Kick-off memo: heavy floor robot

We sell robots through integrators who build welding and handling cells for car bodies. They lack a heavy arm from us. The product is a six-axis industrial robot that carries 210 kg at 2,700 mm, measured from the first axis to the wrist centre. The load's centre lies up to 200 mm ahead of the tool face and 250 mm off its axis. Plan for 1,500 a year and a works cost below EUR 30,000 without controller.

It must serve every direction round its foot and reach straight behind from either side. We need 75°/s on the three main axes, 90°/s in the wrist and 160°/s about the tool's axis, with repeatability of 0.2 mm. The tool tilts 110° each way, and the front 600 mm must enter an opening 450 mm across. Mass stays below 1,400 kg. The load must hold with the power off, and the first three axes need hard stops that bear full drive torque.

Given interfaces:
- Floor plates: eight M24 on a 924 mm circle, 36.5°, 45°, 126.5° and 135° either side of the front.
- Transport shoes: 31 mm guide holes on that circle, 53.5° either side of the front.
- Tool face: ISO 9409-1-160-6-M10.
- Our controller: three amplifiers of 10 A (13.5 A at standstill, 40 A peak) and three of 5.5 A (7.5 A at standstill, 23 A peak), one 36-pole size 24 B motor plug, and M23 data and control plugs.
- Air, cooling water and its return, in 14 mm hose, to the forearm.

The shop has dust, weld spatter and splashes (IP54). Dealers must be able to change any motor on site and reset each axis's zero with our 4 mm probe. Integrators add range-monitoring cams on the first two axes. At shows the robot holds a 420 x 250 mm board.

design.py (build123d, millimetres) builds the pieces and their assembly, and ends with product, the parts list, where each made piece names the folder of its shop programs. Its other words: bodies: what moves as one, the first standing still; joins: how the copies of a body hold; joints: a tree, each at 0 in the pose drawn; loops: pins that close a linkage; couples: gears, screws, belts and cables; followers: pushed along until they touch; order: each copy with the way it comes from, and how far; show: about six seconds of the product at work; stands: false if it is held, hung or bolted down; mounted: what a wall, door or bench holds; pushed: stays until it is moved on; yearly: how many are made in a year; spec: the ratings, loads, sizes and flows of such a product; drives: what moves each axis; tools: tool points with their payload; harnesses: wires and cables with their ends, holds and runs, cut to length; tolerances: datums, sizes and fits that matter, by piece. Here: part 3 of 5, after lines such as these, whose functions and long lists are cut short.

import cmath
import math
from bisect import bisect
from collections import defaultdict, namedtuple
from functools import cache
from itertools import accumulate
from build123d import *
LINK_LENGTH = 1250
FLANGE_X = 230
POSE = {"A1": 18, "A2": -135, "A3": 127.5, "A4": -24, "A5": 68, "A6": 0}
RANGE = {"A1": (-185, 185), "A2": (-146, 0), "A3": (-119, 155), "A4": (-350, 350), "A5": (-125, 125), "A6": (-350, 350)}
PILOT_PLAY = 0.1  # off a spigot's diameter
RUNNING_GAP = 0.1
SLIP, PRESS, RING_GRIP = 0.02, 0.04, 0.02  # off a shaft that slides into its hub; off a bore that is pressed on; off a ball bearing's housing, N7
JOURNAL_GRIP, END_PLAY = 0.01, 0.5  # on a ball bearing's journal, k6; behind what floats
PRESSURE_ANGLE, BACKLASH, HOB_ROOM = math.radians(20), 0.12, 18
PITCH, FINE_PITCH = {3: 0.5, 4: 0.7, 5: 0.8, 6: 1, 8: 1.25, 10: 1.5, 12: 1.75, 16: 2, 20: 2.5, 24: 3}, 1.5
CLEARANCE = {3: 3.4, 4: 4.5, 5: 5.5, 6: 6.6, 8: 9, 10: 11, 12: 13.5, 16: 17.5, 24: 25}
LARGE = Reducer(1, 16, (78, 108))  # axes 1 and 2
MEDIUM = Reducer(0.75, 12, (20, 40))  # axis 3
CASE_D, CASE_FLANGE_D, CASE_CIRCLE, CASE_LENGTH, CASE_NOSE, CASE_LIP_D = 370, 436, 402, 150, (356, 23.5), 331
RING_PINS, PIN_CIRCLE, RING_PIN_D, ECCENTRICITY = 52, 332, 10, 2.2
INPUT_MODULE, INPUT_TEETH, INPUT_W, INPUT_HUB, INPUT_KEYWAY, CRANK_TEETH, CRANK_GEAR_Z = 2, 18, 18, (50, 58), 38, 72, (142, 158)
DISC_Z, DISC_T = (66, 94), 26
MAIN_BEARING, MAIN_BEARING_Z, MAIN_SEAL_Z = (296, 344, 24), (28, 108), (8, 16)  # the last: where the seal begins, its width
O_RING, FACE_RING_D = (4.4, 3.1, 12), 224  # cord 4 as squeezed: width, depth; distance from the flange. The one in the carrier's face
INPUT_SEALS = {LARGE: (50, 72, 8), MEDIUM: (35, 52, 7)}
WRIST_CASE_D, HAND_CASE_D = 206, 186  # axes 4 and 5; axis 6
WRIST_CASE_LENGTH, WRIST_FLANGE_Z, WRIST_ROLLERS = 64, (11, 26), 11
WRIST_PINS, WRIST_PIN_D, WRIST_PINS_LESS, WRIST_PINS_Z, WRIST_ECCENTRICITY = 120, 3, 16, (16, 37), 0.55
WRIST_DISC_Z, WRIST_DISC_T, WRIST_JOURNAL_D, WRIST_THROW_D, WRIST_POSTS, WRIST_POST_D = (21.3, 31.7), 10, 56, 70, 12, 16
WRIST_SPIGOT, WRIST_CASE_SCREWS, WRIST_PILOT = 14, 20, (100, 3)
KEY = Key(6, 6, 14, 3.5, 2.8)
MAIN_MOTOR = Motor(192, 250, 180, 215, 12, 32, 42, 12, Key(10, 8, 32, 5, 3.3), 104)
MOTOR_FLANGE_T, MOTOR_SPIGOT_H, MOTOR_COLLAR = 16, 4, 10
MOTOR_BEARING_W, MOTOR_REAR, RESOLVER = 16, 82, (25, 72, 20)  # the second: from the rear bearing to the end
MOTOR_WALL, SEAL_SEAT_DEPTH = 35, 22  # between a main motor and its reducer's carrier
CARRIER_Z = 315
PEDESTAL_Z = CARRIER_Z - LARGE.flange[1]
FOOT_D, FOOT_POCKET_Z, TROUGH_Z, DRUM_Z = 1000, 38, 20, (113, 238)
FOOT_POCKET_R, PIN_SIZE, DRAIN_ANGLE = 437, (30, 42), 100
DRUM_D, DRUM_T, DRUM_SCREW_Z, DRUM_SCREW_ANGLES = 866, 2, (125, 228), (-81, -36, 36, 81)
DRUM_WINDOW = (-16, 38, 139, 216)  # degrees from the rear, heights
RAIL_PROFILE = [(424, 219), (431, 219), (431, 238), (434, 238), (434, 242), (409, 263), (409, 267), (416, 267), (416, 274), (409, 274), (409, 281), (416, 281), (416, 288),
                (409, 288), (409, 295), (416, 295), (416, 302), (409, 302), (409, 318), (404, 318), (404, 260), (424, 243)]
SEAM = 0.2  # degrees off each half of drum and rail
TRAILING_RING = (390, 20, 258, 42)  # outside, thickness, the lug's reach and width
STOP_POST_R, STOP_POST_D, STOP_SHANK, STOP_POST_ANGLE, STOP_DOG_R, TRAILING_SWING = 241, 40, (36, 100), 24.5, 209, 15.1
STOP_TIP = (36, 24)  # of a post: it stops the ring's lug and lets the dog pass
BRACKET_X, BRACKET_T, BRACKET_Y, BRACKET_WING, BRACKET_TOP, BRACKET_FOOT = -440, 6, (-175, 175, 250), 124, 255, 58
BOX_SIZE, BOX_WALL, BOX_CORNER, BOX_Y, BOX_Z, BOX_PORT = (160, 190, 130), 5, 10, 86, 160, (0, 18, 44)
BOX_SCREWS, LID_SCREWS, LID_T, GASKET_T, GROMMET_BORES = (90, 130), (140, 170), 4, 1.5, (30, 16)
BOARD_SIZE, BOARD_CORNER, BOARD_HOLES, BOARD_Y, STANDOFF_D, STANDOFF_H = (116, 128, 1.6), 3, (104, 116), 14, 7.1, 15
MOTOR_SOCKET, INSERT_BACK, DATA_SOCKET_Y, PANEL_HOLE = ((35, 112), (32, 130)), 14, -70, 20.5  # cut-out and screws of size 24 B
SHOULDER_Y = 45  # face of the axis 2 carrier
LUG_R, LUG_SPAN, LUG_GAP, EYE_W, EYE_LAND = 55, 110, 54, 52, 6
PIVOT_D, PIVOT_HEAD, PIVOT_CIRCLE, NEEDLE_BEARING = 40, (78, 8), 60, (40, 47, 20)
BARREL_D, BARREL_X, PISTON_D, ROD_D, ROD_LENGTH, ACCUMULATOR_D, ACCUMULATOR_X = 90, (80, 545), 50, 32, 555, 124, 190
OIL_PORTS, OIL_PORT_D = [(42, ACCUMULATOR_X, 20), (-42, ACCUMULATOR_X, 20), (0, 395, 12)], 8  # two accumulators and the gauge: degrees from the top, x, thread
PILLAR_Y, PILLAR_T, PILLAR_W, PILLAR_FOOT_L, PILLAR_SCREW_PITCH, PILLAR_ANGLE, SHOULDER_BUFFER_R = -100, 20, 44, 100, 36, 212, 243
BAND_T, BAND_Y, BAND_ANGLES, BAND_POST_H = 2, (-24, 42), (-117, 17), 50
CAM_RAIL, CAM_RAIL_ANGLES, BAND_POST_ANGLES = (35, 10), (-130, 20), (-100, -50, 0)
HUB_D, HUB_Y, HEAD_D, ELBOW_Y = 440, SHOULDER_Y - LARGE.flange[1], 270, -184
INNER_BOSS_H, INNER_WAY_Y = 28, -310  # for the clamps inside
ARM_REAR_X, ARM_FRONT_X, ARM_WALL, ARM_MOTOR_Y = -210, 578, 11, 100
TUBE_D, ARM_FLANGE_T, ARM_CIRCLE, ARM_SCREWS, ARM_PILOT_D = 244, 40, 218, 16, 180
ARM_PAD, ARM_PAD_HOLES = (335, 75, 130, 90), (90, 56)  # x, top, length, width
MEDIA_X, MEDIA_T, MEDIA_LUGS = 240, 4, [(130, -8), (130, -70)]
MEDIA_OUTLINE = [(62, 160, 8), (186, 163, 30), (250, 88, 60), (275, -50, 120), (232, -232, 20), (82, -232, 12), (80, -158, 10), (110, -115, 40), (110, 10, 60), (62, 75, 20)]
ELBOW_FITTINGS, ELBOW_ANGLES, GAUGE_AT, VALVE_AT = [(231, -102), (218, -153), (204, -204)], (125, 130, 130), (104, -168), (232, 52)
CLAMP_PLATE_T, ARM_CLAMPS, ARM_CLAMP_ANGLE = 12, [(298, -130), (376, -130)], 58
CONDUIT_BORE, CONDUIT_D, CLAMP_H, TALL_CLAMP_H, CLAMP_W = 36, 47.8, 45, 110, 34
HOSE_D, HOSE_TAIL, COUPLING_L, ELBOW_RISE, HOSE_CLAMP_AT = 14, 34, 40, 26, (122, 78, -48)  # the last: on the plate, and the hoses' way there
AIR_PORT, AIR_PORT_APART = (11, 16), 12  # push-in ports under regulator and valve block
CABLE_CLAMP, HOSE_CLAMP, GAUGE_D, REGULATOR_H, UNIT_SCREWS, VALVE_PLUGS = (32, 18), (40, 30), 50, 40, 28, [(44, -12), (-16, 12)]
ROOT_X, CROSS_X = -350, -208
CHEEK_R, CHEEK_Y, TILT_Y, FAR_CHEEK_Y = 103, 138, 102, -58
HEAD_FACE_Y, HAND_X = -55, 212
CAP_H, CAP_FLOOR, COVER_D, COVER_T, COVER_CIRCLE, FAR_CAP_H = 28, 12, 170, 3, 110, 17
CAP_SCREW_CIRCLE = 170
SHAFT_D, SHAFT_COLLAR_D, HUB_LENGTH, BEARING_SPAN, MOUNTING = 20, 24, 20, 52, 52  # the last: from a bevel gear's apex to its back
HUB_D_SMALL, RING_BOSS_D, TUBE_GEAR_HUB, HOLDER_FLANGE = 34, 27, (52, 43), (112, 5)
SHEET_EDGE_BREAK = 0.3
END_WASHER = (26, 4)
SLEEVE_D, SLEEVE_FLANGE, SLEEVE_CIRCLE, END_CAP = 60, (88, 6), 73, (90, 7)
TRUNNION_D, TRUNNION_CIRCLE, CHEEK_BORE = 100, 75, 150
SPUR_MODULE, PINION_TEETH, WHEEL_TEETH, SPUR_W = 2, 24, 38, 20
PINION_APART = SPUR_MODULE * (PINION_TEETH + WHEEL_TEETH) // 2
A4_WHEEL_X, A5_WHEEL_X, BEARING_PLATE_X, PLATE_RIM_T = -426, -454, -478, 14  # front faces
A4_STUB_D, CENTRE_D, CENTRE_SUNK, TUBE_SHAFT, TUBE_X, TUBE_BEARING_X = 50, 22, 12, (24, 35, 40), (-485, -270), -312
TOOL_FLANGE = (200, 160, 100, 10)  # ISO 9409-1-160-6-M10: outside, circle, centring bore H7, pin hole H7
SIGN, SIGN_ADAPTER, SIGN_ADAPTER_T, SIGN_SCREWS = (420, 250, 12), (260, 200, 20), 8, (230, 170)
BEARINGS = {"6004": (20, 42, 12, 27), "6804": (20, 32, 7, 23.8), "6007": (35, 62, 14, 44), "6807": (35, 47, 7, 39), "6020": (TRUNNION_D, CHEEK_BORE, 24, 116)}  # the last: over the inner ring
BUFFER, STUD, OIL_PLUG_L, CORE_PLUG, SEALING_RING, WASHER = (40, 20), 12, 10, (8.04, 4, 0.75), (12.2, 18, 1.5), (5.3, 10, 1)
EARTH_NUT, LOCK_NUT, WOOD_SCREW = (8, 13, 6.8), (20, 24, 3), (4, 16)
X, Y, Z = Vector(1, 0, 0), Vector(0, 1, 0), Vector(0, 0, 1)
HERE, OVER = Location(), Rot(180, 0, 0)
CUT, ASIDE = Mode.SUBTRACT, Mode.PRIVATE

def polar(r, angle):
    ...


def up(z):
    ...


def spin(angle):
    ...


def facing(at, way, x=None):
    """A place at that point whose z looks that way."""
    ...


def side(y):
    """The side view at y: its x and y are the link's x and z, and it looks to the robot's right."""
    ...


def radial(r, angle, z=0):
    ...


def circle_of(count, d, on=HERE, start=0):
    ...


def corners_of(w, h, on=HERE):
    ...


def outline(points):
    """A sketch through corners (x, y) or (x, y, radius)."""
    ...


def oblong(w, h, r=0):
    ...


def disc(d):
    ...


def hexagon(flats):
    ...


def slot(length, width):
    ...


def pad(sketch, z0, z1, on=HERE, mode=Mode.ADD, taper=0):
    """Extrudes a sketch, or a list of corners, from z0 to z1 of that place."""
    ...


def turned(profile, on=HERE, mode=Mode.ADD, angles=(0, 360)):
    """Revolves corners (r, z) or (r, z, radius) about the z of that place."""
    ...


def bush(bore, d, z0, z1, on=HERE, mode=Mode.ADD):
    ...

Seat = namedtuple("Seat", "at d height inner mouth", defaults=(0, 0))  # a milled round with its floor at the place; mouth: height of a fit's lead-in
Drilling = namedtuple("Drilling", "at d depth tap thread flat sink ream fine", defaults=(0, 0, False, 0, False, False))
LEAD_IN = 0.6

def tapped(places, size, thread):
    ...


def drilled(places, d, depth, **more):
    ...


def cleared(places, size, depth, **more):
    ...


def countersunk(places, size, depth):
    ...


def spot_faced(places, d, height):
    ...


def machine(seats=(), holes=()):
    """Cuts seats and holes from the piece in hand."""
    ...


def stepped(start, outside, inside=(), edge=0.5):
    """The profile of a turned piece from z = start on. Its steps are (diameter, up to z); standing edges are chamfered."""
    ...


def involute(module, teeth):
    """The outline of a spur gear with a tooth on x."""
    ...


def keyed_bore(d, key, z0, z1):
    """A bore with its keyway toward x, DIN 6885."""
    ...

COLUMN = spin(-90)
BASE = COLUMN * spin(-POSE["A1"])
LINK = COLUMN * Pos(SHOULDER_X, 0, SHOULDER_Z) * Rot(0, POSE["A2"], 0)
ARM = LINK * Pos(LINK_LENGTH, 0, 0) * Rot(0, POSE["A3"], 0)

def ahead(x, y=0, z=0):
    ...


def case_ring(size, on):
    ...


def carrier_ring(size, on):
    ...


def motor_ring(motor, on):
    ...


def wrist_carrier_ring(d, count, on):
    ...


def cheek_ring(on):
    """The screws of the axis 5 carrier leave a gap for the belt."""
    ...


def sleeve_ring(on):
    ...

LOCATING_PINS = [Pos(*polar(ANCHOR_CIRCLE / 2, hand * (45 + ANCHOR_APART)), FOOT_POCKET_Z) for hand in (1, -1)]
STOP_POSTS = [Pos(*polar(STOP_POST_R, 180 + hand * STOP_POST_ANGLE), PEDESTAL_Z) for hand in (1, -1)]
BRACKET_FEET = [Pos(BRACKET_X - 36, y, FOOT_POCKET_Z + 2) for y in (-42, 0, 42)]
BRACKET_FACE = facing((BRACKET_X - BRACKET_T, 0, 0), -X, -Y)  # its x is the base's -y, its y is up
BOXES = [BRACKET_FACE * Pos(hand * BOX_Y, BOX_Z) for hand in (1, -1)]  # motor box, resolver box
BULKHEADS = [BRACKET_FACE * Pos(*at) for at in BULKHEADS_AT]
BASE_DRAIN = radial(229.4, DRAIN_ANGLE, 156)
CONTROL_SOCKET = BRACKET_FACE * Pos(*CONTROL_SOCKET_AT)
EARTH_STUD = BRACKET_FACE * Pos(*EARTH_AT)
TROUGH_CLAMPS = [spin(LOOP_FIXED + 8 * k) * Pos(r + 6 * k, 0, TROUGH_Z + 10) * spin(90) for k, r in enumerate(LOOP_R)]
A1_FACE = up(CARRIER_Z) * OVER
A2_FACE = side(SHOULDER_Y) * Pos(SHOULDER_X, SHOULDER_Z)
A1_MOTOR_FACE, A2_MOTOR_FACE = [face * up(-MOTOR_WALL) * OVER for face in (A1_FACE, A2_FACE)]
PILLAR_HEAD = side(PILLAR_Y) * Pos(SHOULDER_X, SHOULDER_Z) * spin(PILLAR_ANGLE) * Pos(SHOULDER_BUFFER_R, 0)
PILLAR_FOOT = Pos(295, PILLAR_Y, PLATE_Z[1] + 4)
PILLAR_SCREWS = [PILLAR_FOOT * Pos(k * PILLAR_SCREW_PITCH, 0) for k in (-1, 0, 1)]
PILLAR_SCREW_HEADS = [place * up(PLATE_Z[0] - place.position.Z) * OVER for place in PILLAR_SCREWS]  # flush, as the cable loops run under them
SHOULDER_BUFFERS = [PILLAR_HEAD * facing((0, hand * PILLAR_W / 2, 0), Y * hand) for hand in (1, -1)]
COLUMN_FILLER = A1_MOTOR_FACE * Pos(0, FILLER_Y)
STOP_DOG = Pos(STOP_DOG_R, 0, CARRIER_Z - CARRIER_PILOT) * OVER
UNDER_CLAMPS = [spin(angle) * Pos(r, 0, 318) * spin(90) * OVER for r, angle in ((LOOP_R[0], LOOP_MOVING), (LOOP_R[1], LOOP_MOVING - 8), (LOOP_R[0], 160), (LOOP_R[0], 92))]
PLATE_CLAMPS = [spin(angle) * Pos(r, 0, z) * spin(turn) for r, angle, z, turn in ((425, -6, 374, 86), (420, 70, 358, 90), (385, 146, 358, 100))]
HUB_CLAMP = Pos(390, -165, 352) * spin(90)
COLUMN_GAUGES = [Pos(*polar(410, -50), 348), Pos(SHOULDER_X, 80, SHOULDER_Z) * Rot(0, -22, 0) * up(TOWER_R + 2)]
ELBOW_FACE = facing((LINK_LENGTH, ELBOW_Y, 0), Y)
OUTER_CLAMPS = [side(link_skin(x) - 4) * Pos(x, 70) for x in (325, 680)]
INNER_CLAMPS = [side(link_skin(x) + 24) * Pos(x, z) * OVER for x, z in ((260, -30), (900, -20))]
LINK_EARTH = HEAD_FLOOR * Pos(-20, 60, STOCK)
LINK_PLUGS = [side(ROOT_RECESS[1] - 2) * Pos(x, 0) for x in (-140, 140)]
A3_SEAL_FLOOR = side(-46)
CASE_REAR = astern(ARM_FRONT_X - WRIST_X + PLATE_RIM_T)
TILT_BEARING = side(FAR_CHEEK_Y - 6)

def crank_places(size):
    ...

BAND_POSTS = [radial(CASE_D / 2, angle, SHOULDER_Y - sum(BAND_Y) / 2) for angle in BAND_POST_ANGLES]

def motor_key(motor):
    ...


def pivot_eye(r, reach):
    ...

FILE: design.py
@cache
def make_balancer_rod():
    with BuildPart() as rod:
        turned(stepped(-ROD_LENGTH, [(PISTON_D, 35 - ROD_LENGTH), (ROD_D, -60)]), ahead(0))
        pivot_eye(40, -70)
    return rod.part


@cache
def make_accumulator():
    r = ACCUMULATOR_D / 2
    with BuildPart() as vessel:
        pad(hexagon(32), 0, 18)
        pad(disc(20), -STUD, 0)
        turned([(0, 16), (r, 16, r - 14), (r, 2 * r + 16, r - 12), (10, 2 * r + 16), (10, 2 * r + 32, 2), (0, 2 * r + 32)])
        pad(disc(OIL_PORT_D), -STUD, 24, mode=CUT)  # the oil's inlet; diaphragm and gas room are left out
    return vessel.part


# ================================================================ bought parts of the cable and media supply
@cache
def make_gauge():
    with BuildPart() as gauge:
        pad(oblong(14, 14), 0, 8)
        pad(disc(12), -STUD, 0)
        turned([(0, 8), (GAUGE_D / 2, 8, 3), (GAUGE_D / 2, 34), (GAUGE_D / 2 - 2, 34), (GAUGE_D / 2 - 2, 31), (0, 31)])
        pad([(-5, -1.5), (GAUGE_D / 2 - 6, 0), (-5, 1.5)], 31, 32, spin(60))
    return gauge.part


@cache
def make_conduit_clamp(height, bore=CONDUIT_D, stud=True):
    """A hinged ring about x on a post that ends in a stud or a thread M12."""
    with BuildPart() as clamp:
        pad(hexagon(24), 0, height - bore / 2 - 4)
        turned([(bore / 2, -CLAMP_W / 2, 2), (bore / 2 + 9, -CLAMP_W / 2, 3), (bore / 2 + 9, CLAMP_W / 2, 3), (bore / 2, CLAMP_W / 2, 2)], ahead(0, 0, height))
        for hand in (1, -1):
            pad(oblong(CLAMP_W - 10, 10, 3), height - 9, height + 9, Pos(0, hand * (bore / 2 + 8)))
        if stud:
            turned(stepped(-STUD, [(12, 1)]))
        else:
            machine(holes=CLAMP_THREAD)
    return clamp.part


CLAMP_THREAD = [Drilling(OVER, 10.3, 16, 12, 15, True)]

@cache
def make_bulkhead(elbow):
    """A hose tail on a collar, thread M20 x 1.5 through the panel, and a self-closing coupling behind it."""
    with BuildPart() as fitting:
        pad(hexagon(27), 0, 7)
        turned(stepped(-COUPLING_L, [(14, -32), (11, -28), (16, -16), (20, 1)]))
        if elbow:
            turned([(0, 7), (10, 7), (10, ELBOW_RISE + 11, 6), (0, ELBOW_RISE + 11)])
            turned(stepped(0, [(HOSE_D - 1, HOSE_TAIL - 18), (HOSE_D + 3, HOSE_TAIL)]), ahead(0, 0, ELBOW_RISE))
            pad(disc(8), -3, HOSE_TAIL, ahead(0, 0, ELBOW_RISE), CUT)
        else:
            turned(stepped(6, [(HOSE_D - 1, HOSE_TAIL - 18), (HOSE_D + 3, HOSE_TAIL)]))
        pad(disc(7), -COUPLING_L, ELBOW_RISE if elbow else HOSE_TAIL, mode=CUT)
    return fitting.part


@cache
def make_grommet(bore):
    """Through the bracket and the floor of a box."""
    d, low, high = BOX_PORT[2], -BRACKET_T, BOX_WALL + 1
    with BuildPart() as grommet:
        turned(stepped(low - 3, [(d + 6, low), (d, high), (d + 6, high + 3)], [(bore, high + 3)], edge=1))
    return grommet.part


UNIT_THREADS = tapped(circle_of(2, UNIT_SCREWS, OVER), 5, 10)
REGULATOR_THREADS = UNIT_THREADS + tapped([up(REGULATOR_H)], 12, STUD + 3)
VALVE_SOCKET = facing((-36, -8, 16), -X)
AIR_IN, AIR_OUT = [Pos(0, hand * AIR_PORT_APART, -AIR_PORT[1]) * OVER for hand in (-1, 1)]


@cache
def make_regulator():
    with BuildPart() as regulator:
        pad(oblong(46, 42, 5), 0, REGULATOR_H)
        turned(stepped(20, [(34, 44), (26, 52), (32, 84)], edge=2), ahead(0, 0, REGULATOR_H / 2))
        for port in (AIR_IN, AIR_OUT):
            bush(4, AIR_PORT[0], -AIR_PORT[1], 0, port)
        machine(holes=REGULATOR_THREADS)
    return regulator.part


@cache
def make_valve_block():
    with BuildPart() as block:
        pad(oblong(56, 48, 3), 0, 32)
        for y in (-12, 12):
            pad(oblong(96, 22, 2), 32, 58, Pos(14, y))
        pad(disc(12), 0, -9, VALVE_SOCKET)
        add([pad(oblong(12, 10), 58, 68, Pos(*at), ASIDE) for at in VALVE_PLUGS])
        bush(4, AIR_PORT[0], -AIR_PORT[1], 0, AIR_IN)
        machine(holes=UNIT_THREADS)
    return block.part


@cache
def make_valve_plug():
    with BuildPart() as plug:
        pad(oblong(30, 21, 2), 0, 26, taper=2)
        pad(oblong(12, 10), 0, 11, mode=CUT)
    return plug.part


@cache
def make_motor_socket():
    """Bulkhead housing of size 24 B, DIN EN 175301-801."""
    (w, h), (a, b) = MOTOR_SOCKET
    with BuildPart() as socket:
        pad(oblong(a + 11, b + 10, 4), 0, 4)
        pad(oblong(w + 7, h + 8, 5), 4, 28)
        for hand in (1, -1):
            pad(oblong(6, 60, 2), 10, 24, Pos(hand * (w / 2 + 6), 0))
        pad(oblong(w, h, 2), 0, 28, mode=CUT)
        machine(holes=cleared(corners_of(a, b, up(4)), 4, 4))
    return socket.part


@cache
def make_motor_socket_insert():
    (w, h), _ = MOTOR_SOCKET
    with BuildPart() as insert:
        pad(oblong(w, h, 2), 0, 18)
        pad(oblong(w - 2, h - 12, 2), -INSERT_BACK, 0)
        add([pad(disc(2.5), 18, 26, Pos(5 * (i - 2.5), 15 * (j - 2.5)), ASIDE) for i in range(6) for j in range(6)])
    return insert.part


@cache
def make_panel_socket():
    with BuildPart() as socket:
        turned(stepped(-12, [(20, 0), (26, 4), (23, 20)]))
        pad(disc(19), 8, 20, mode=CUT)
    return socket.part


# ================================================================ turned pieces and gears
def input_pinion(size):
    """Steps outside and inside, from the motor shaft's collar on, and where the teeth lie."""
    end = MOTOR_WALL - MOTOR_COLLAR + CRANK_GEAR_Z[1] + 1 if size == LARGE else ARM_MOTOR_Y - ELBOW_Y - MOTOR_COLLAR - size.scale * (CRANK_GEAR_Z[0] - 2)
    teeth, tip, socket = end - size.scale * INPUT_W, size.scale * INPUT_MODULE * (INPUT_TEETH + 2), MAIN_MOTOR.shaft_length + 6
    outside = [(INPUT_HUB[0], INPUT_HUB[1]), (tip if size == LARGE else INPUT_SEALS[size][0], teeth - HOB_ROOM), (0.75 * tip, teeth), (tip, end)]
    inside = [(MAIN_MOTOR.shaft, socket), *([(CLEARANCE[12], end - 13), (20, end)] if size == LARGE else [(CLEARANCE[12], end)])]
    return outside, inside, (teeth, end)


def cut_teeth(module, teeth, z0, z1):
    pad((disc(module * (teeth + 4)) - involute(module, teeth)).face(), z0, z1, mode=CUT)


@cache
def make_input_pinion(size):
    outside, inside, teeth = input_pinion(size)
    with BuildPart() as pinion:
        turned(stepped(0, outside, inside))
        bush(CLEARANCE[12], CLEARANCE[12] + 2, inside[0][1], inside[0][1] + 1)
        keyed_bore(MAIN_MOTOR.shaft, MAIN_MOTOR.key, 0, INPUT_KEYWAY)
        cut_teeth(size.scale * INPUT_MODULE, INPUT_TEETH, *teeth)
    return pinion.part


def make_main_pinion():
    return make_input_pinion(LARGE)


def make_elbow_pinion():
    return make_input_pinion(MEDIUM)


def wrist_pinion(front):
    end = front - BEARING_PLATE_X
    return [(RING_BOSS_D, 1), (HUB_D_SMALL + 2, end - SPUR_W), (SPUR_MODULE * (PINION_TEETH + 2), end)], [(SHAFT_D, HUB_LENGTH), (END_WASHER[0] + 1, end)], (end - SPUR_W, end)


def wrist_wheel(bore, hub):
    return [*[(bore + 4, hub)] * bool(hub), (SPUR_MODULE * (WHEEL_TEETH + 2), hub + SPUR_W)], [(bore, hub + SPUR_W)], (hub, hub + SPUR_W)


SPUR_GEARS = {"roll_pinion": (PINION_TEETH, *wrist_pinion(A4_WHEEL_X)), "tilt_pinion": (PINION_TEETH, *wrist_pinion(A5_WHEEL_X)),
              "roll_wheel": (WHEEL_TEETH, *wrist_wheel(A4_STUB_D, 0)), "tilt_wheel": (WHEEL_TEETH, *wrist_wheel(TUBE_SHAFT[1] + JOURNAL_GRIP - PRESS, A5_WHEEL_X - SPUR_W - BEARING_PLATE_X - END_PLAY))}


@cache
def make_spur_gear(name):
    teeth, outside, inside, span = SPUR_GEARS[name]
    with BuildPart() as gear:
        turned(stepped(0, outside, inside))
        keyed_bore(inside[0][0], KEY, 0, inside[0][1])
        cut_teeth(SPUR_MODULE, teeth, *span)
    return gear.part


def make_roll_pinion():
    return make_spur_gear("roll_pinion")


def make_tilt_pinion():
    return make_spur_gear("tilt_pinion")


def make_roll_wheel():
    return make_spur_gear("roll_wheel")


def make_tilt_wheel():
    return make_spur_gear("tilt_wheel")


def key_seats(d, *heights):
    return [radial(d / 2 - KEY.depth, 0, z) for z in heights]


def cut_key_seats(places):
    for place in places:
        pad(slot(KEY.length, KEY.width), 0, KEY.height, place, CUT)


def end_threads(z0, z1):
    return tapped([up(z0) * OVER, up(z1)], 6, 14)


SHAFT_END = HUB_LENGTH - 0.5
JOURNAL_D = SHAFT_D + JOURNAL_GRIP
STUB_SHAFT = (-SHAFT_END, [(JOURNAL_D, BEARINGS["6004"][2]), (SHAFT_COLLAR_D, BEARING_SPAN - BEARINGS["6004"][2]), (JOURNAL_D, BEARING_SPAN + SHAFT_END)])
STUB_KEYS = key_seats(SHAFT_D, -HUB_LENGTH / 2, BEARING_SPAN + HUB_LENGTH / 2)
STUB_THREADS = end_threads(-SHAFT_END, BEARING_SPAN + SHAFT_END)


@cache
def make_stub_shaft():
    with BuildPart() as shaft:
        turned(stepped(*STUB_SHAFT))
        cut_key_seats(STUB_KEYS)
        machine(holes=STUB_THREADS)
    return shaft.part


CENTRE_SPAN = CROSS_X - MOUNTING - BEARING_PLATE_X + BEARING_SPAN - CENTRE_SUNK
CENTRE_SHAFT = (-SHAFT_END, [(JOURNAL_D, BEARINGS["6804"][2]), (CENTRE_D, CENTRE_SPAN - BEARINGS["6804"][2]), (JOURNAL_D, CENTRE_SPAN + SHAFT_END)], [], 0.3)
CENTRE_KEYS = key_seats(SHAFT_D, -HUB_LENGTH / 2, CENTRE_SPAN + HUB_LENGTH / 2)
CENTRE_THREADS = end_threads(-SHAFT_END, CENTRE_SPAN + SHAFT_END)


@cache
def make_centre_shaft():
    with BuildPart() as shaft:
        turned(stepped(*CENTRE_SHAFT))
        cut_key_seats(CENTRE_KEYS)
        machine(holes=CENTRE_THREADS)
    return shaft.part


PLUG_SHAFT = (-HUB_LENGTH - 3, [(SHAFT_D - SLIP, -2), (SHAFT_COLLAR_D, 0), (SHAFT_D - SLIP, SHAFT_END)], [(CLEARANCE[6], SHAFT_END)])
PLUG_KEYS = key_seats(SHAFT_D, -HUB_LENGTH / 2 - 2, HUB_LENGTH / 2)


@cache
def make_plug_shaft():
    with BuildPart() as shaft:
        turned(stepped(*PLUG_SHAFT))
        cut_key_seats(PLUG_KEYS)
    return shaft.part


TUBE_Z = [CROSS_X - x for x in (TUBE_X[1], TUBE_BEARING_X - BEARINGS["6007"][2], A5_WHEEL_X, TUBE_X[0])]  # from the bevel gears' apex
HOLLOW_SHAFT = (TUBE_Z[0], [(TUBE_SHAFT[1] + JOURNAL_GRIP, TUBE_Z[1]), (TUBE_SHAFT[2], TUBE_Z[2]), (TUBE_SHAFT[1] + JOURNAL_GRIP, TUBE_Z[3])], [(TUBE_SHAFT[0], TUBE_Z[3])])
HOLLOW_KEYS = key_seats(TUBE_SHAFT[1], TUBE_Z[0] + 22, TUBE_Z[2] + 12)


@cache
def make_hollow_shaft():
    with BuildPart() as shaft:
        turned(stepped(*HOLLOW_SHAFT))
        cut_key_seats(HOLLOW_KEYS)
    return shaft.part


WASHER_HOLE = countersunk([up(END_WASHER[1])], 6, END_WASHER[1])


@cache
def make_end_washer():
    with BuildPart() as washer:
        turned(stepped(0, [END_WASHER]))
        machine(holes=WASHER_HOLE)
    return washer.part


def bearing_bores():
    _, d, width, _ = BEARINGS["6004"]
    return [(d - RING_GRIP, width), (d - 6, BEARING_SPAN - width), (d - RING_GRIP, BEARING_SPAN)]


SLEEVE = (0, [(SLEEVE_D - PILOT_PLAY, BEARING_SPAN - SLEEVE_FLANGE[1]), (SLEEVE_FLANGE[0], BEARING_SPAN)], bearing_bores())
SLEEVE_HOLES = countersunk(sleeve_ring(up(BEARING_SPAN)), 5, SLEEVE_FLANGE[1])


@cache
def make_bearing_sleeve():
    with BuildPart() as sleeve:
        turned(stepped(*SLEEVE))
        machine(holes=SLEEVE_HOLES)
    return sleeve.part


TRUNNION_Z = [-HEAD_FACE_Y - MOUNTING, -TILT_BEARING.position.Y + BEARINGS["6020"][2] - MOUNTING]
TRUNNION = (-7, [(SLEEVE_D - PILOT_PLAY, TRUNNION_Z[0]), (TRUNNION_D + JOURNAL_GRIP, TRUNNION_Z[1]), (TRUNNION_D + 8, BEARING_SPAN)], bearing_bores())
TRUNNION_RING = circle_of(6, TRUNNION_CIRCLE, up(BEARING_SPAN - 7))
TRUNNION_HOLES = [*spot_faced(TRUNNION_RING, 11, 7), *cleared(TRUNNION_RING, 6, BEARING_SPAN - 7 - TRUNNION_Z[0])]


@cache
def make_trunnion():
    with BuildPart() as trunnion:
        turned(stepped(*TRUNNION))
        machine(holes=TRUNNION_HOLES)
    return trunnion.part


HOLDER_END = TUBE_BEARING_X - ROOT_X
HOLDER = (-WRIST_PILOT[1], [(WRIST_PILOT[0] - PILOT_PLAY, 0), (HOLDER_FLANGE[0] - 1, HOLDER_FLANGE[1] - RUNNING_GAP), (WRIST_PILOT[0] - PILOT_PLAY, 24), (76, HOLDER_END)],
          [(BEARINGS["6007"][1] - 8, HOLDER_END - BEARINGS["6007"][2]), (BEARINGS["6007"][1] - RING_GRIP, HOLDER_END)])


@cache
def make_bearing_holder():
    with BuildPart() as holder:
        turned(stepped(*HOLDER))
    return holder.part


PLATE_RIM_Z, CENTRE_BEARING_Z = BEARING_PLATE_X - CASE_REAR.position.X, BEARING_SPAN - CENTRE_SUNK - BEARINGS["6804"][2]
BEARING_PLATE = (0, [(ARM_PILOT_D - PILOT_PLAY, PLATE_RIM_Z), (TUBE_D, PLATE_RIM_Z + PLATE_RIM_T), (ARM_PILOT_D - PILOT_PLAY, BEARING_SPAN)],
                 [(BEARINGS["6807"][1], BEARINGS["6807"][2] + END_PLAY), (BEARINGS["6807"][1] - 4, BEARINGS["6004"][2]),
                  (BEARINGS["6804"][1] - 3, CENTRE_BEARING_Z - END_PLAY), (BEARINGS["6804"][1], BEARING_SPAN - CENTRE_SUNK), (HUB_D_SMALL + 2, BEARING_SPAN)])  # both bearings float in their H7 bores
PLATE_SEATS = [seat for hand in (1, -1) for face in (Pos(0, hand * PINION_APART) * OVER, Pos(0, hand * PINION_APART, BEARING_SPAN))
               for seat in (Seat(face * up(-BEARINGS["6004"][2]), BEARINGS["6004"][1] - RING_GRIP, 14, mouth=BEARINGS["6004"][2]), Seat(face * up(-BEARING_SPAN / 2 - 0.5), BEARINGS["6004"][1] - 6, 16))]
PLATE_HOLES = cleared(circle_of(ARM_SCREWS, ARM_CIRCLE, up(PLATE_RIM_Z + PLATE_RIM_T)), 10, PLATE_RIM_T)


@cache
def make_bearing_plate():
    with BuildPart() as plate:
        turned(stepped(*BEARING_PLATE))
        machine(PLATE_SEATS, PLATE_HOLES)
    return plate.part


PIVOT_PIN = (-LUG_SPAN, [(PIVOT_D - SLIP, 0), PIVOT_HEAD])
PIVOT_HOLES = cleared(circle_of(2, PIVOT_CIRCLE, up(PIVOT_HEAD[1])), 8, PIVOT_HEAD[1])


@cache
def make_pivot_pin():
    with BuildPart() as pin:
        turned(stepped(*PIVOT_PIN))
        machine(holes=PIVOT_HOLES)
    return pin.part


def stud(size, length):
    """A thread under z = 0 with its relief, DIN 76."""
    return -length, [(size, -2.5 * PITCH[size]), (size - 1.5 * PITCH[size], 0)]


STOP_POST_H = CARRIER_Z - PEDESTAL_Z - 5
STOP_POST = (-STOP_SHANK[1], [(STOP_SHANK[0] - 2 * SLIP, 0), (STOP_POST_D, STOP_POST_H - STOP_TIP[1]), (STOP_TIP[0], STOP_POST_H)])


@cache
def make_stop_post():
    with BuildPart() as post:
        turned(stepped(*STOP_POST))
    return post.part


# ================================================================ turned pieces on the outside
PIN_PROFILE = [*stepped(*stud(12, 18))[:-3], (stud(12, 18)[1][1][0] / 2, 0), (PIN_SIZE[0] / 2, 0), (PIN_SIZE[0] / 2, 8), (4, PIN_SIZE[1]), (0, PIN_SIZE[1])]


@cache
def make_locating_pin():
    with BuildPart() as pin:
        turned(PIN_PROFILE)
    return pin.part


CARTRIDGE = (stud(12, 11)[0], [*stud(12, 11)[1], (22, 4), (18, 14)])
CARTRIDGE_HOLE = drilled([up(14)], 4, 10)


@cache
def make_gauge_cartridge():
    with BuildPart() as cartridge:
        turned(stepped(*CARTRIDGE))
        machine(holes=CARTRIDGE_HOLE)
    return cartridge.part


NEAR_CAP = [(40, -4), (44.4, -4), (45 - PILOT_PLAY / 2, -3.4), (45 - PILOT_PLAY / 2, 0), (CHEEK_R - 4, 0), (CHEEK_R - 3, 1), (CHEEK_R - 4, CAP_H, 9), (40, CAP_H)]
CAP_RING = cheek_ring(up(CAP_FLOOR))
COVER_RING = circle_of(3, COVER_CIRCLE, up(CAP_H))
NEAR_CAP_HOLES = [*spot_faced(CAP_RING, 14.5, CAP_H - CAP_FLOOR), *cleared(CAP_RING, 8, CAP_FLOOR), *tapped(COVER_RING, 4, 9)]


@cache
def make_near_cap():
    with BuildPart() as cap:
        turned(NEAR_CAP)
        machine(holes=NEAR_CAP_HOLES)
    return cap.part


COVER_HOLES = countersunk(circle_of(3, COVER_CIRCLE, up(COVER_T)), 4, COVER_T)


@cache
def make_round_cover():
    with BuildPart() as cover:
        pad(disc(COVER_D), 0, COVER_T)
        machine(holes=COVER_HOLES)
    return cover.part


CAP_SPIGOT_R = (CHEEK_BORE - PILOT_PLAY) / 2
FAR_CAP = [(0, 6), (70, 6), (70, -4), (CAP_SPIGOT_R - LEAD_IN, -4), (CAP_SPIGOT_R, LEAD_IN - 4), (CAP_SPIGOT_R, 0), (CHEEK_R - 1, 0), (CHEEK_R, 1), (CHEEK_R - 1, FAR_CAP_H - 4, 9),
           (78, FAR_CAP_H - 4), (50, FAR_CAP_H, 120), (0, FAR_CAP_H)]
FAR_CAP_RING = circle_of(4, CAP_SCREW_CIRCLE, up(FAR_CAP_H - 4), 45)
FAR_CAP_HOLES = countersunk(FAR_CAP_RING, 5, FAR_CAP_H - 4)


@cache
def make_far_cap():
    with BuildPart() as cap:
        turned(FAR_CAP)
        machine(holes=FAR_CAP_HOLES)
    return cap.part


FLANGE_T = FLANGE_X - HAND_X
FLANGE = (-WRIST_PILOT[1], [(WRIST_PILOT[0] - PILOT_PLAY, 0), (TOOL_FLANGE[0], FLANGE_T)], [(0, FLANGE_T - 8), (TOOL_FLANGE[2], FLANGE_T)])
FLANGE_RING = wrist_carrier_ring(HAND_CASE_D, WRIST_POSTS, up(FLANGE_T - 9))
FLANGE_HOLES = [*spot_faced(FLANGE_RING, 14.5, 9), *cleared(FLANGE_RING, 8, FLANGE_T - 9), *tapped(circle_of(6, TOOL_FLANGE[1], up(FLANGE_T), 30), 10, FLANGE_T + 3),
                *drilled([Pos(TOOL_FLANGE[1] / 2, 0, FLANGE_T)], TOOL_FLANGE[3], FLANGE_T + 3, ream=True)]


@cache
def make_tool_flange():
    with BuildPart() as flange:
        turned(stepped(*FLANGE))
        machine(holes=FLANGE_HOLES)
    return flange.part


# ================================================================ pieces from sheet, plate and section
def pierced(sketch, *groups):
    """The sketch with holes: each group is a diameter, or a sketch, and its places."""
    return (sketch - [Pos(place.position.X, place.position.Y) * (hole if isinstance(hole, Face) else disc(hole)) for hole, places in groups for place in places]).face()


def flat_piece(sketch, thickness, holes=()):
    with BuildPart() as piece:
        pad(sketch, 0, thickness)
        machine(holes=holes)
    return piece.part


def trailing_ring_sketch():
    d, _, reach, width = TRAILING_RING
    r, flare = d / 2, 12
    lug = outline([polar(r - 8, -flare), (r + 1, -width / 2, 2), (reach, -width / 2, 4), (reach, width / 2, 4), (r + 1, width / 2, 2), polar(r - 8, flare)])
    return pierced((disc(d) + lug).face(), (CASE_NOSE[0] + 0.6, [HERE]))


@cache
def make_trailing_ring():
    return flat_piece(trailing_ring_sketch(), TRAILING_RING[1])


ON_PILLAR = side(PILLAR_Y + PILLAR_T / 2).inverse()
PILLAR_HOLES = [*tapped([ON_PILLAR * place for place in SHOULDER_BUFFERS], 8, 14), *tapped([ON_PILLAR * place * OVER for place in PILLAR_SCREWS], 12, 18)]


def buffer_pillar_sketch():
    """A hook for the two buffers of axis 2, on a leg"""
    (x, _, z), half, foot = PILLAR_FOOT.position, PILLAR_W / 2, PILLAR_FOOT_L / 2
    hook = [(26, 60, 40), (26, half, 6), (-19, half, 2), (-19, -half, 2), (72, -half, 20), (100, half, 50), (100, 80, 80)]
    return outline([(x - foot, z + 30, 40), (x - foot, z), (x + foot, z), (x + foot, z + 30, 40), *[(*tuple((ON_PILLAR * PILLAR_HEAD * Pos(u, v)).position)[:2], r) for u, v, r in hook]])


@cache
def make_buffer_pillar():
    return flat_piece(buffer_pillar_sketch(), PILLAR_T, PILLAR_HOLES)


ADAPTER_HOLES = countersunk(circle_of(6, TOOL_FLANGE[1], up(SIGN_ADAPTER_T), 30), 10, SIGN_ADAPTER_T)
SIGN_HOLES = cleared(corners_of(*SIGN_SCREWS, OVER), WOOD_SCREW[0], SIGN_ADAPTER_T, sink=2 * WOOD_SCREW[0])
SIGN_PILOTS = drilled(corners_of(*SIGN_SCREWS, OVER), 3, 9)


@cache
def make_sign_adapter():
    return flat_piece(oblong(*SIGN_ADAPTER), SIGN_ADAPTER_T, ADAPTER_HOLES + SIGN_HOLES)


@cache
def make_sign():
    return flat_piece(oblong(*SIGN[:2], 1), SIGN[2], SIGN_PILOTS)


MEDIA_UNITS = [Pos(*GAUGE_AT) * spin(55), Pos(*VALVE_AT) * spin(100)]


def media_plate_sketch():
    return pierced(outline(MEDIA_OUTLINE), (CLEARANCE[8], [Pos(*lug) for lug in MEDIA_LUGS]), (PANEL_HOLE, [Pos(*at) for at in ELBOW_FITTINGS]), (CLEARANCE[12], [Pos(*HOSE_CLAMP_AT[:2])]),
                   (CLEARANCE[5], [place for unit in MEDIA_UNITS for place in circle_of(2, UNIT_SCREWS, unit)]),
                   (AIR_PORT[0] + 2, [MEDIA_UNITS[0] * AIR_OUT, *[unit * AIR_IN for unit in MEDIA_UNITS]]))


@cache
def make_media_plate():
    return flat_piece(media_plate_sketch(), MEDIA_T)


CLAMP_PLATE_HOLES = tapped([Pos(x - ARM_PAD[0], y, CLAMP_PLATE_T) for x, y in ARM_CLAMPS], 12, CLAMP_PLATE_T + 4)


def clamp_plate_sketch():
    length, width, reach = ARM_PAD[2] / 2, ARM_PAD[3] / 2, ARM_CLAMPS[0][1] - 24
    return pierced(outline([(length, width, 12), (-length, width, 12), (-length, reach, 20), (length, reach, 20)]), (CLEARANCE[8], corners_of(*ARM_PAD_HOLES)))


@cache
def make_clamp_plate():
    return flat_piece(clamp_plate_sketch(), CLAMP_PLATE_T, CLAMP_PLATE_HOLES)


def lid_sketch(motor):
    cut_out, screws = MOTOR_SOCKET
    holes = [(oblong(*cut_out, 2), [HERE])] if motor else [(PANEL_HOLE, [Pos(0, DATA_SOCKET_Y)]), (STANDOFF_D, corners_of(*BOARD_HOLES, Pos(0, BOARD_Y)))]
    return pierced(oblong(*BOX_SIZE[:2], BOX_CORNER), (CLEARANCE[5], corners_of(*LID_SCREWS)), *holes)


MOTOR_LID_HOLES = tapped(corners_of(*MOTOR_SOCKET[1], up(LID_T)), 4, LID_T + 2)


@cache
def make_motor_lid():
    return flat_piece(lid_sketch(True), LID_T, MOTOR_LID_HOLES)


@cache
def make_resolver_lid():
    return flat_piece(lid_sketch(False), LID_T)


@cache
def make_resolver_board():
    return flat_piece(pierced(oblong(*BOARD_SIZE[:2], BOARD_CORNER), (4.3, corners_of(*BOARD_HOLES))), BOARD_SIZE[2])


def box_opening(lug):
    """The corners inside the rim, with a lug of that reach round each screw."""
    (a, b), (u, v) = [size / 2 - BOX_WALL for size in BOX_SIZE[:2]], [apart / 2 - lug for apart in LID_SCREWS]
    corner = [(a, v, 5), (u, v, 6), (u, b, 5)]
    return [(i * x, j * y, r) for i, j in ((1, 1), (-1, 1), (-1, -1), (1, -1)) for x, y, r in corner[::i * j]]


GASKET_OPENING, GASKET_HOLE = box_opening(9), WASHER[1] + 0.5


@cache
def make_lid_gasket():
    return flat_piece(pierced(oblong(*BOX_SIZE[:2], BOX_CORNER), (outline(GASKET_OPENING), [HERE]), (GASKET_HOLE, corners_of(*LID_SCREWS))), GASKET_T)


@cache
def cast_connector_box():
    w, h, depth = BOX_SIZE
    with BuildPart() as box:
        pad(oblong(w, h, BOX_CORNER), depth + 2, 0, taper=1.2)
        pad(box_opening(7), depth + 2, BOX_WALL + 1, mode=CUT, taper=1.2)
    return box.part


BOX_SEATS = [Seat(up(BOX_SIZE[2]), 260, 4), Seat(Pos(*BOX_PORT[:2], BOX_WALL + 2) * OVER, BOX_PORT[2], 9)]
BOX_HOLES = [*tapped(corners_of(*LID_SCREWS, up(BOX_SIZE[2])), 5, 11), *cleared(corners_of(*BOX_SCREWS, OVER), 6, BOX_WALL + 1)]


@cache
def make_connector_box():
    with BuildPart() as box:
        add(cast_connector_box())
        machine(BOX_SEATS, BOX_HOLES)
    return box.part


BRACKET_FLOOR = FOOT_POCKET_Z + 2
ON_BRACKET = BRACKET_FACE.inverse()
BRACKET_HOLES = tapped([place for box in BOXES for place in corners_of(*BOX_SCREWS, ON_BRACKET * box)], 6, BRACKET_T + 2)


def bracket_sketch(bottom):
    left, right, wing = BRACKET_Y
    shape = outline([(left, bottom), (right, bottom), (right, BRACKET_WING, 8), (wing, BRACKET_WING, 12), (wing, BRACKET_TOP, 12), (left, BRACKET_TOP, 12)])
    return pierced(shape, (BOX_PORT[2], [ON_BRACKET * box * Pos(*BOX_PORT[:2]) for box in BOXES]), (PANEL_HOLE, [ON_BRACKET * place for place in [*BULKHEADS, CONTROL_SOCKET]]),
                   (CLEARANCE[8], [ON_BRACKET * EARTH_STUD]))


@cache
def make_connector_bracket():
    """Upright in x and y, with its foot toward z."""
    t, (left, right, _) = BRACKET_T, BRACKET_Y
    with BuildPart() as bracket:
        pad(bracket_sketch(BRACKET_FLOOR + 3 * t), -t, 0)
        pad([(3 * t, -t), (0, -t, 2 * t), (0, BRACKET_FOOT - t), (t, BRACKET_FOOT - t), (t, 0, t), (3 * t, 0)], left, right, ahead(0, BRACKET_FLOOR))
        machine(holes=[*BRACKET_HOLES, *cleared([ON_BRACKET * foot * up(t) for foot in BRACKET_FEET], 10, t)])
    return bracket.part


DRUM_ANGLES = (SEAM - 90, 90 - SEAM)
DRUM_HOLES = cleared([radial(DRUM_D / 2, angle, z) for angle in DRUM_SCREW_ANGLES for z in DRUM_SCREW_Z], 6, DRUM_T)


def curved(r0, r1, z0, z1, angles, mode=Mode.ADD):
    turned([(r0, z0), (r1, z0), (r1, z1), (r0, z1)], mode=mode, angles=angles)


@cache
def make_front_drum():
    with BuildPart() as drum:
        curved(DRUM_D / 2 - DRUM_T, DRUM_D / 2, *DRUM_Z, DRUM_ANGLES)
        chamfer(drum.edges(), SHEET_EDGE_BREAK)
        machine(holes=DRUM_HOLES)
    return drum.part


@cache
def make_rear_drum():
    with BuildPart() as drum:
        add(make_front_drum())
        curved(DRUM_D / 2 - 5, DRUM_D / 2 + 5, *DRUM_WINDOW[2:], DRUM_WINDOW[:2], CUT)
    return drum.part


RAIL_HOLES = tapped([radial(RAIL_PROFILE[1][0], angle, DRUM_SCREW_Z[1]) for angle in DRUM_SCREW_ANGLES], 6, 9)


@cache
def make_cam_ring():
    with BuildPart() as rail:
        turned(RAIL_PROFILE, angles=DRUM_ANGLES)
        machine(holes=RAIL_HOLES)
    return rail.part


BAND_R = CASE_D / 2 + BAND_POST_H + 0.05
CAM_RAIL_R = BAND_R + BAND_T  # the rail lies over the band, so that its outer face is free for cams
CAM_FACE_R = CAM_RAIL_R + CAM_RAIL[1]
CAM_RAIL_HOLES = [*countersunk([radial(CAM_FACE_R, angle) for angle in BAND_POST_ANGLES], 6, CAM_RAIL[1]),
                  *tapped([radial(CAM_FACE_R, angle) for angle in range(-125, 20, 10)], 5, CAM_RAIL[1] + 1)]  # the last: for the cams
BAND_W = BAND_Y[1] - BAND_Y[0]


@cache
def make_cam_rail():
    with BuildPart() as rail:
        curved(CAM_RAIL_R, CAM_FACE_R, -CAM_RAIL[0] / 2, CAM_RAIL[0] / 2, CAM_RAIL_ANGLES)
        machine(holes=CAM_RAIL_HOLES)
    return rail.part


@cache
def make_shoulder_band():
    with BuildPart() as band:
        curved(BAND_R, BAND_R + BAND_T, -BAND_W / 2, BAND_W / 2, BAND_ANGLES)
        chamfer(band.edges(), SHEET_EDGE_BREAK)
        machine(holes=cleared([radial(BAND_R + BAND_T, angle) for angle in BAND_POST_ANGLES], 6, BAND_T))
    return band.part


# ================================================================ assembly: where each copy sits, what carries it, and how it gets there
# Screws of reducers and the stop dog are class 12.9. Those on turning shafts and through sheet, the studs and the gauge cartridges are set in thread locker, the taper plugs in sealant.
# Axes 1 to 3 run in oil. The wrist's gears run in grease behind sealed bearings, and its flanges and caps are laid in sealant; the belts run dry.
PLACES, BODIES, SCREWS = defaultdict(list), defaultdict(list), {}
JOINS, JOINTS, COUPLES, GROUPS, MOTORS = [], [], [], [], {}
SCREW_NAMES = {"ISO4762": "Cap screw", "ISO7380": "Button screw", "ISO10642": "Countersunk screw"}


def listed(vector):
    return [round(v, 6) + 0 for v in vector]


def way_of(place):
    return Plane(place).z_dir


def place_of(copy):
    piece, number = copy.rsplit("-", 1)
    return PLACES[piece][int(number) - 1]


def angle_between(place, other):
    """How far the other place is turned about their common z."""
    x = (place.inverse() * other * Pos(1, 0)).position - (place.inverse() * other).position
    return math.degrees(math.atan2(x.Y, x.X))


def meshed(place, teeth, mate, mate_teeth):
    """A gear's place, turned until its teeth stand in the gaps of its mate."""
    crossed = abs(way_of(place).dot(way_of(mate))) < 0.5
    contact = (place.position + mate.position) / 2 + (way_of(place) + way_of(mate)) * crossed
    here, there = [math.atan2(p.Y, p.X) / math.tau for p in ((at.inverse() * Pos(contact)).position for at in (place, mate))]
    mine, its = [way_of(at).cross(contact - at.position) for at in (place, mate)]
    return place * spin(360 * (here - math.copysign(1, mine.dot(its)) * (there * mate_teeth - 0.5) / teeth))


def copies(piece, body, *places):
    names = [f"{piece}-{len(PLACES[piece]) + k + 1}" for k in range(len(places))]
    PLACES[piece] += places
    BODIES[body] += names
    return names

def hinge(name, on, place, moves=None, **more):
    JOINTS.append({"name": name, "type": "hinge", "on": on, "moves": moves or name, "at": listed(place.position), "axis": listed(way_of(place)), **more})


def main_axis(name, on, moves, place):
    hinge(name, on, place, moves, range=[limit - POSE[name] for limit in RANGE[name]])


def follows(name, on, place, drive, between, **how):
    hinge(name, on, place)
    COUPLES.append({"follows": name, "drive": drive, "between": list(between), **how})


class Bench:
    """A row of steps. Pieces come down the z of their place, or up it if the travel is negative."""

    def __init__(self, name, first):
        self.name, self.first, self.steps = name, first[0], [{"put": first}]

    def put(self, names, place, travel, then=()):
        way = way_of(place) * math.copysign(1, travel)
        route = {"path": [listed(move) for move in (way * abs(travel), *then)]} if then else {"from": listed(way), "travel": abs(travel)}
        self.steps.append({"put": names, **route})

    def fit(self, piece, body, place, travel, on=None, by="press", then=()):
        name, = copies(piece, body, place)
        self.put([name], place, travel, then)
        if on:
            JOINS.append([name, on, by])
        return name

    def screw(self, size, length, body, places, standard="ISO4762", painted=False, via=None):
        piece = f"{'Painted screw' if painted else SCREW_NAMES[standard]} M{size}x{length}"
        SCREWS[piece] = (standard, size, length)
        names = copies(piece, body, *places)
        parallel = not via and all(way_of(place).dot(way_of(places[0])) > 0.999 for place in places)
        for batch, place in [(names, places[0])] if parallel else [([name], place) for name, place in zip(names, places)]:
            self.put(batch, place, length + 2, via(place) if via else ())
        return names

    def bearing(self, number, place, travel, inner_body, outer_body, shaft=None, housing=None):
        (inner,), (outer,) = copies(f"Bearing {number} inner", inner_body, place), copies(f"Bearing {number} outer", outer_body, place)
        self.put([inner, outer], place, travel)
        JOINS.extend([ring, seat, "press"] for ring, seat in ((inner, shaft), (outer, housing)) if seat)
        return inner

    def hub(self, piece, body, shoulder, place=None):
        """Key, hub, washer and screw on the shaft end that stands out from that shoulder."""
        place = place or shoulder
        self.fit("Key", body, shoulder * key_seats(SHAFT_D, HUB_LENGTH / 2)[0], KEY.depth + 0.3, then=[way_of(shoulder) * 30])
        name, = copies(piece, body, place)
        self.put([name], shoulder, 70)
        self.cap_shaft(body, shoulder)
        return name

    def cap_shaft(self, body, shoulder, length=16):
        self.fit("End washer", body, shoulder * up(HUB_LENGTH), 40)
        self.screw(6, length, body, [shoulder * up(HUB_LENGTH + END_WASHER[1])], "ISO10642")

    def stub_shaft(self, place, body, housing_body):
        """A stub shaft in its two bearings, in the first piece of this bench."""
        first = self.bearing("6004", place, -30, body, housing_body, housing=self.first)
        shaft = self.fit("Stub shaft", body, place, 90, on=first)
        self.bearing("6004", place * up(BEARING_SPAN - BEARINGS["6004"][2]), 40, body, housing_body, shaft, self.first)

    def take(self, bench, place, travel, then=()):
        GROUPS.append({"group": bench.name, "steps": bench.steps})
        self.put(["@" + bench.name], place, travel, then)


def main_reducer(axis, size, face, case_face, carrier_body, case_body, sense):
    """The parts of a main reducer, and the place of its pinion. Sense: 1 if the axis moves the case, -1 if it moves the carrier."""
    k, name = size.scale, "Main reducer" if size == LARGE else "Elbow reducer"
    crank_angle = RING_PINS * angle_between(face, case_face)
    ratio = RING_PINS * sense * round(way_of(face).dot(Vector(JOINTS[-1]["axis"])))
    case, carrier = copies(f"{name} case", case_body, case_face) + copies(f"{name} carrier", carrier_body, face)
    parts = [case, carrier, *copies(f"{name} seal", case_body, face * up(k * MAIN_SEAL_Z[0])), *copies(f"{name} O-ring", case_body, face * up(size.flange[1] + O_RING[2]))]
    parts += copies(f"{name} face ring", carrier_body, face)
    for ring, body in (("inner", carrier_body), ("outer", case_body)):
        parts += copies(f"{name} bearing {ring}", body, *[face * up(k * z) for z in MAIN_BEARING_Z])
    output, cranks = case if sense > 0 else carrier, []
    for n, place in enumerate(crank_places(size), 1):
        cranks += copies(f"{name} crank", f"{axis} crank {n}", face * place * spin(crank_angle))
        follows(f"{axis} crank {n}", carrier_body, face * place * up(k * MAIN_BEARING_Z[1]), axis, (cranks[-1], output), ratio=ratio, unit=True)
    for n, z in enumerate(DISC_Z):
        centre = face * Pos(*polar(k * ECCENTRICITY, crank_angle + 180 * n), k * z)
        parts += copies(f"{name} disc", f"{axis} disc {n + 1}", centre * Rot(0, 180 * n, 0))
        follows(f"{axis} disc {n + 1}", f"{axis} crank 1", centre * crank_places(size)[0], axis, (parts[-1], output), ratio=-ratio, unit=True)
    return parts + cranks, face * spin(-crank_angle * CRANK_TEETH / INPUT_TEETH)


def servomotor(axis, motor, face, rotor, body):
    name, rear = "Main motor" if motor == MAIN_MOTOR else "Wrist motor", motor.length - MOTOR_REAR
    rotor = facing(face.position, way_of(face), Plane(rotor).x_dir)
    parts = copies(f"{name} housing", body, face) + copies(f"{name} rotor", f"{axis} rotor", rotor)
    MOTORS[axis] = (motor, *parts)
    parts += copies(f"{name} stator", body, face) + copies(f"{name} brake", body, face) + copies(f"{name} resolver", body, face * up(motor.length - 6 - RESOLVER[2]))
    return Bench(f"{axis} motor", parts + copies(f"{name} bearing", body, face * up(2), face * up(rear))), rotor


def main_motor(bench, axis, size, face, pinion_place, crank, body, ratio):
    unit, rotor = servomotor(axis, MAIN_MOTOR, face, pinion_place, body)
    turning, hub = f"{axis} rotor", rotor * up(-MOTOR_COLLAR) * OVER
    unit.fit("Motor key", turning, rotor * motor_key(MAIN_MOTOR), 12)
    pinion = unit.fit("Main pinion" if size == LARGE else "Elbow pinion", turning, hub, 60)
    ring = unit.fit("Sealing ring", turning, hub * up(input_pinion(size)[1][1][1]), 20)
    unit.screw(MAIN_MOTOR.centre, 150, turning, [place_of(ring) * up(SEALING_RING[2])])
    follows(turning, body, hub * up(-MOTOR_COLLAR - 10), f"{axis} crank 3", (pinion, crank), ratio=ratio * round(way_of(hub).dot(way_of(place_of(crank)))))
    bench.take(unit, face, 420)
    bench.screw(12, 35, body, motor_ring(MAIN_MOTOR, face * up(MOTOR_FLANGE_T)))


def wrist_reducer(axis, face, case_face, carrier_body, case_body):
    """The parts of a wrist reducer, and the place of its input shaft. Axis 5 moves the case, the others the carrier."""
    name, moves_case = f"{axis} reducer", axis == "A5"
    sense, shaft = round(way_of(face).dot(Vector(JOINTS[-1]["axis"]))), face * spin(WRIST_PINS * angle_between(face, case_face))
    case, carrier, eccentric = copies(f"{name} case", case_body, case_face) + copies(f"{name} carrier", carrier_body, face) + copies(f"{name} shaft", f"{axis} input", shaft)
    parts, output = [case, carrier, eccentric, *copies(f"{name} rollers", case_body, face * up(WRIST_PINS_Z[0] - WRIST_ROLLERS))], case if moves_case else carrier
    follows(f"{axis} input", carrier_body if moves_case else case_body, face * up(10), axis, (f"{name} disc-1" if moves_case else eccentric, output),
            ratio=sense * (WRIST_PINS if moves_case else 1 - WRIST_PINS), unit=True)
    for n, z in enumerate(WRIST_DISC_Z):
        centre = face * Pos(*polar(WRIST_ECCENTRICITY, angle_between(face, shaft) + 180 * n), z)
        parts += copies(f"{name} disc", f"{axis} disc {n + 1}", centre * Rot(0, 180 * n, 0))
        follows(f"{axis} disc {n + 1}", f"{axis} input", centre, axis, (parts[-1], output), ratio=sense * WRIST_PINS * (-1 if moves_case else 1), unit=True)
    return parts, shaft


# ---------------------------------------------------------------- axis 1
line = Bench("robot", copies("Base frame", "base", BASE))
main_axis("A1", "base", "column", up(CARRIER_Z - 80))
parts, pinion_place = main_reducer("A1", LARGE, COLUMN * A1_FACE, BASE * A1_FACE, "column", "base", -1)
line.put(parts, BASE, 150)
line.screw(16, 60, "base", case_ring(LARGE, BASE * up(CARRIER_Z - LARGE.flange[0])))
line.fit("Oil plug", "base", BASE * BASE_DRAIN, 20)
for place in STOP_POSTS:
    line.fit("Stop post", "base", BASE * place, 180, on=line.first, by="glue")  # retaining compound
line.put(copies("Locating pin", "base", *[BASE * place for place in LOCATING_PINS]), BASE, 100)
trough_clamps = [line.fit("Conduit clamp", "base", BASE * place, 120) for place in TROUGH_CLAMPS]
trailing_ring = line.fit("Trailing ring", "trailing stop", BASE * up(CARRIER_Z - CASE_NOSE[1]) * spin(180), 40)
hinge("trailing stop", "base", place_of(trailing_ring) * up(TRAILING_RING[1] / 2), range=[-TRAILING_SWING, TRAILING_SWING])

bench = Bench("column", copies("Column", "column", COLUMN))
stop_dog, = bench.screw(16, 30, "column", [COLUMN * STOP_DOG])
under_clamps = [bench.fit("Conduit clamp", "column", COLUMN * place, 20) for place in UNDER_CLAMPS]
plate_clamps = [bench.fit("Conduit clamp", "column", COLUMN * place, 20) for place in PLATE_CLAMPS]
hub_clamp = bench.fit("Tall conduit clamp", "column", COLUMN * HUB_CLAMP, 20)
for place in COLUMN_GAUGES:
    bench.fit("Gauge cartridge", "column", COLUMN * place, 20)
bench.fit("Oil plug", "column", COLUMN * COLUMN_FILLER, 20)
for face in (A1_MOTOR_FACE, A2_MOTOR_FACE):
    bench.fit("Main input seal", "column", COLUMN * face * up(INPUT_SEALS[LARGE][2] - SEAL_SEAT_DEPTH) * OVER, -30, on=bench.first)
line.take(bench, BASE, 200)
line.screw(16, 60, "column", carrier_ring(LARGE, COLUMN * A1_MOTOR_FACE), via=lambda place: (A1_MOTOR_FACE.position - place.position, Z * 600))
main_motor(line, "A1", LARGE, COLUMN * A1_MOTOR_FACE, pinion_place, parts[-1], "column", -CRANK_TEETH / INPUT_TEETH)

# ---------------------------------------------------------------- axis 2
bench = Bench("buffer pillar", copies("Buffer pillar", "column", COLUMN * ON_PILLAR.inverse()))
for place in SHOULDER_BUFFERS:
    bench.fit("Buffer", "column", COLUMN * place, 20)
line.take(bench, COLUMN, 700)
line.screw(12, 35, "column", [COLUMN * place for place in PILLAR_SCREW_HEADS], "ISO10642")
main_axis("A2", "column", "link arm", COLUMN * A2_FACE * up(80) * OVER)
bench = Bench("link arm", copies("Link arm", "link arm", LINK))
inner_clamps = []
for place, opening in zip(INNER_CLAMPS, (0, LINK_LENGTH)):
    x, y = Plane(LINK).x_dir, Plane(LINK).y_dir
    inner_clamps.append(bench.fit("Inner conduit clamp", "link arm", LINK * place, INNER_WAY_Y - place.position.Y, then=(x * (opening - place.position.X), y * -250)))
    bench.screw(12, 40, "link arm", [LINK * place * OVER * up(INNER_BOSS_H)], painted=True)
outer_clamps = [bench.fit("Conduit clamp", "link arm", LINK * place, 20) for place in OUTER_CLAMPS]
bench.put(copies("Oil plug", "link arm", *[LINK * place for place in LINK_PLUGS]), LINK * LINK_PLUGS[0], 300)
link_earth, = bench.screw(8, 12, "link arm", [LINK * LINK_EARTH])
case_face = LINK * side(SHOULDER_Y)
parts, pinion_place = main_reducer("A2", LARGE, COLUMN * A2_FACE, case_face, "column", "link arm", 1)
bench.put(parts, case_face, -80)
bench.screw(16, 60, "link arm", case_ring(LARGE, case_face * up(LARGE.flange[0]) * OVER), painted=True)
line.take(bench, case_face, 500)
line.screw(16, 60, "column", carrier_ring(LARGE, COLUMN * A2_MOTOR_FACE))
main_motor(line, "A2", LARGE, COLUMN * A2_MOTOR_FACE * spin(180), pinion_place, parts[-1], "column", -CRANK_TEETH / INPUT_TEETH)
for place in BAND_POSTS:
    line.fit("Band post", "link arm", case_face * place, 20)
for piece in ("Shoulder band", "Cam rail"):
    line.put(copies(piece, "link arm", LINK * side(sum(BAND_Y) / 2)), case_face * BAND_POSTS[1], 250)
line.screw(6, 20, "link arm", [case_face * place * up(CAM_FACE_R - CASE_D / 2) for place in BAND_POSTS], "ISO10642")

# ---------------------------------------------------------------- axis 3
main_axis("A3", "link arm", "arm", LINK * ELBOW_FACE * up(60))
bench = Bench("arm", copies("Arm", "arm", ARM))
bench.fit("Elbow input seal", "arm", ARM * A3_SEAL_FLOOR, 120, on=bench.first)
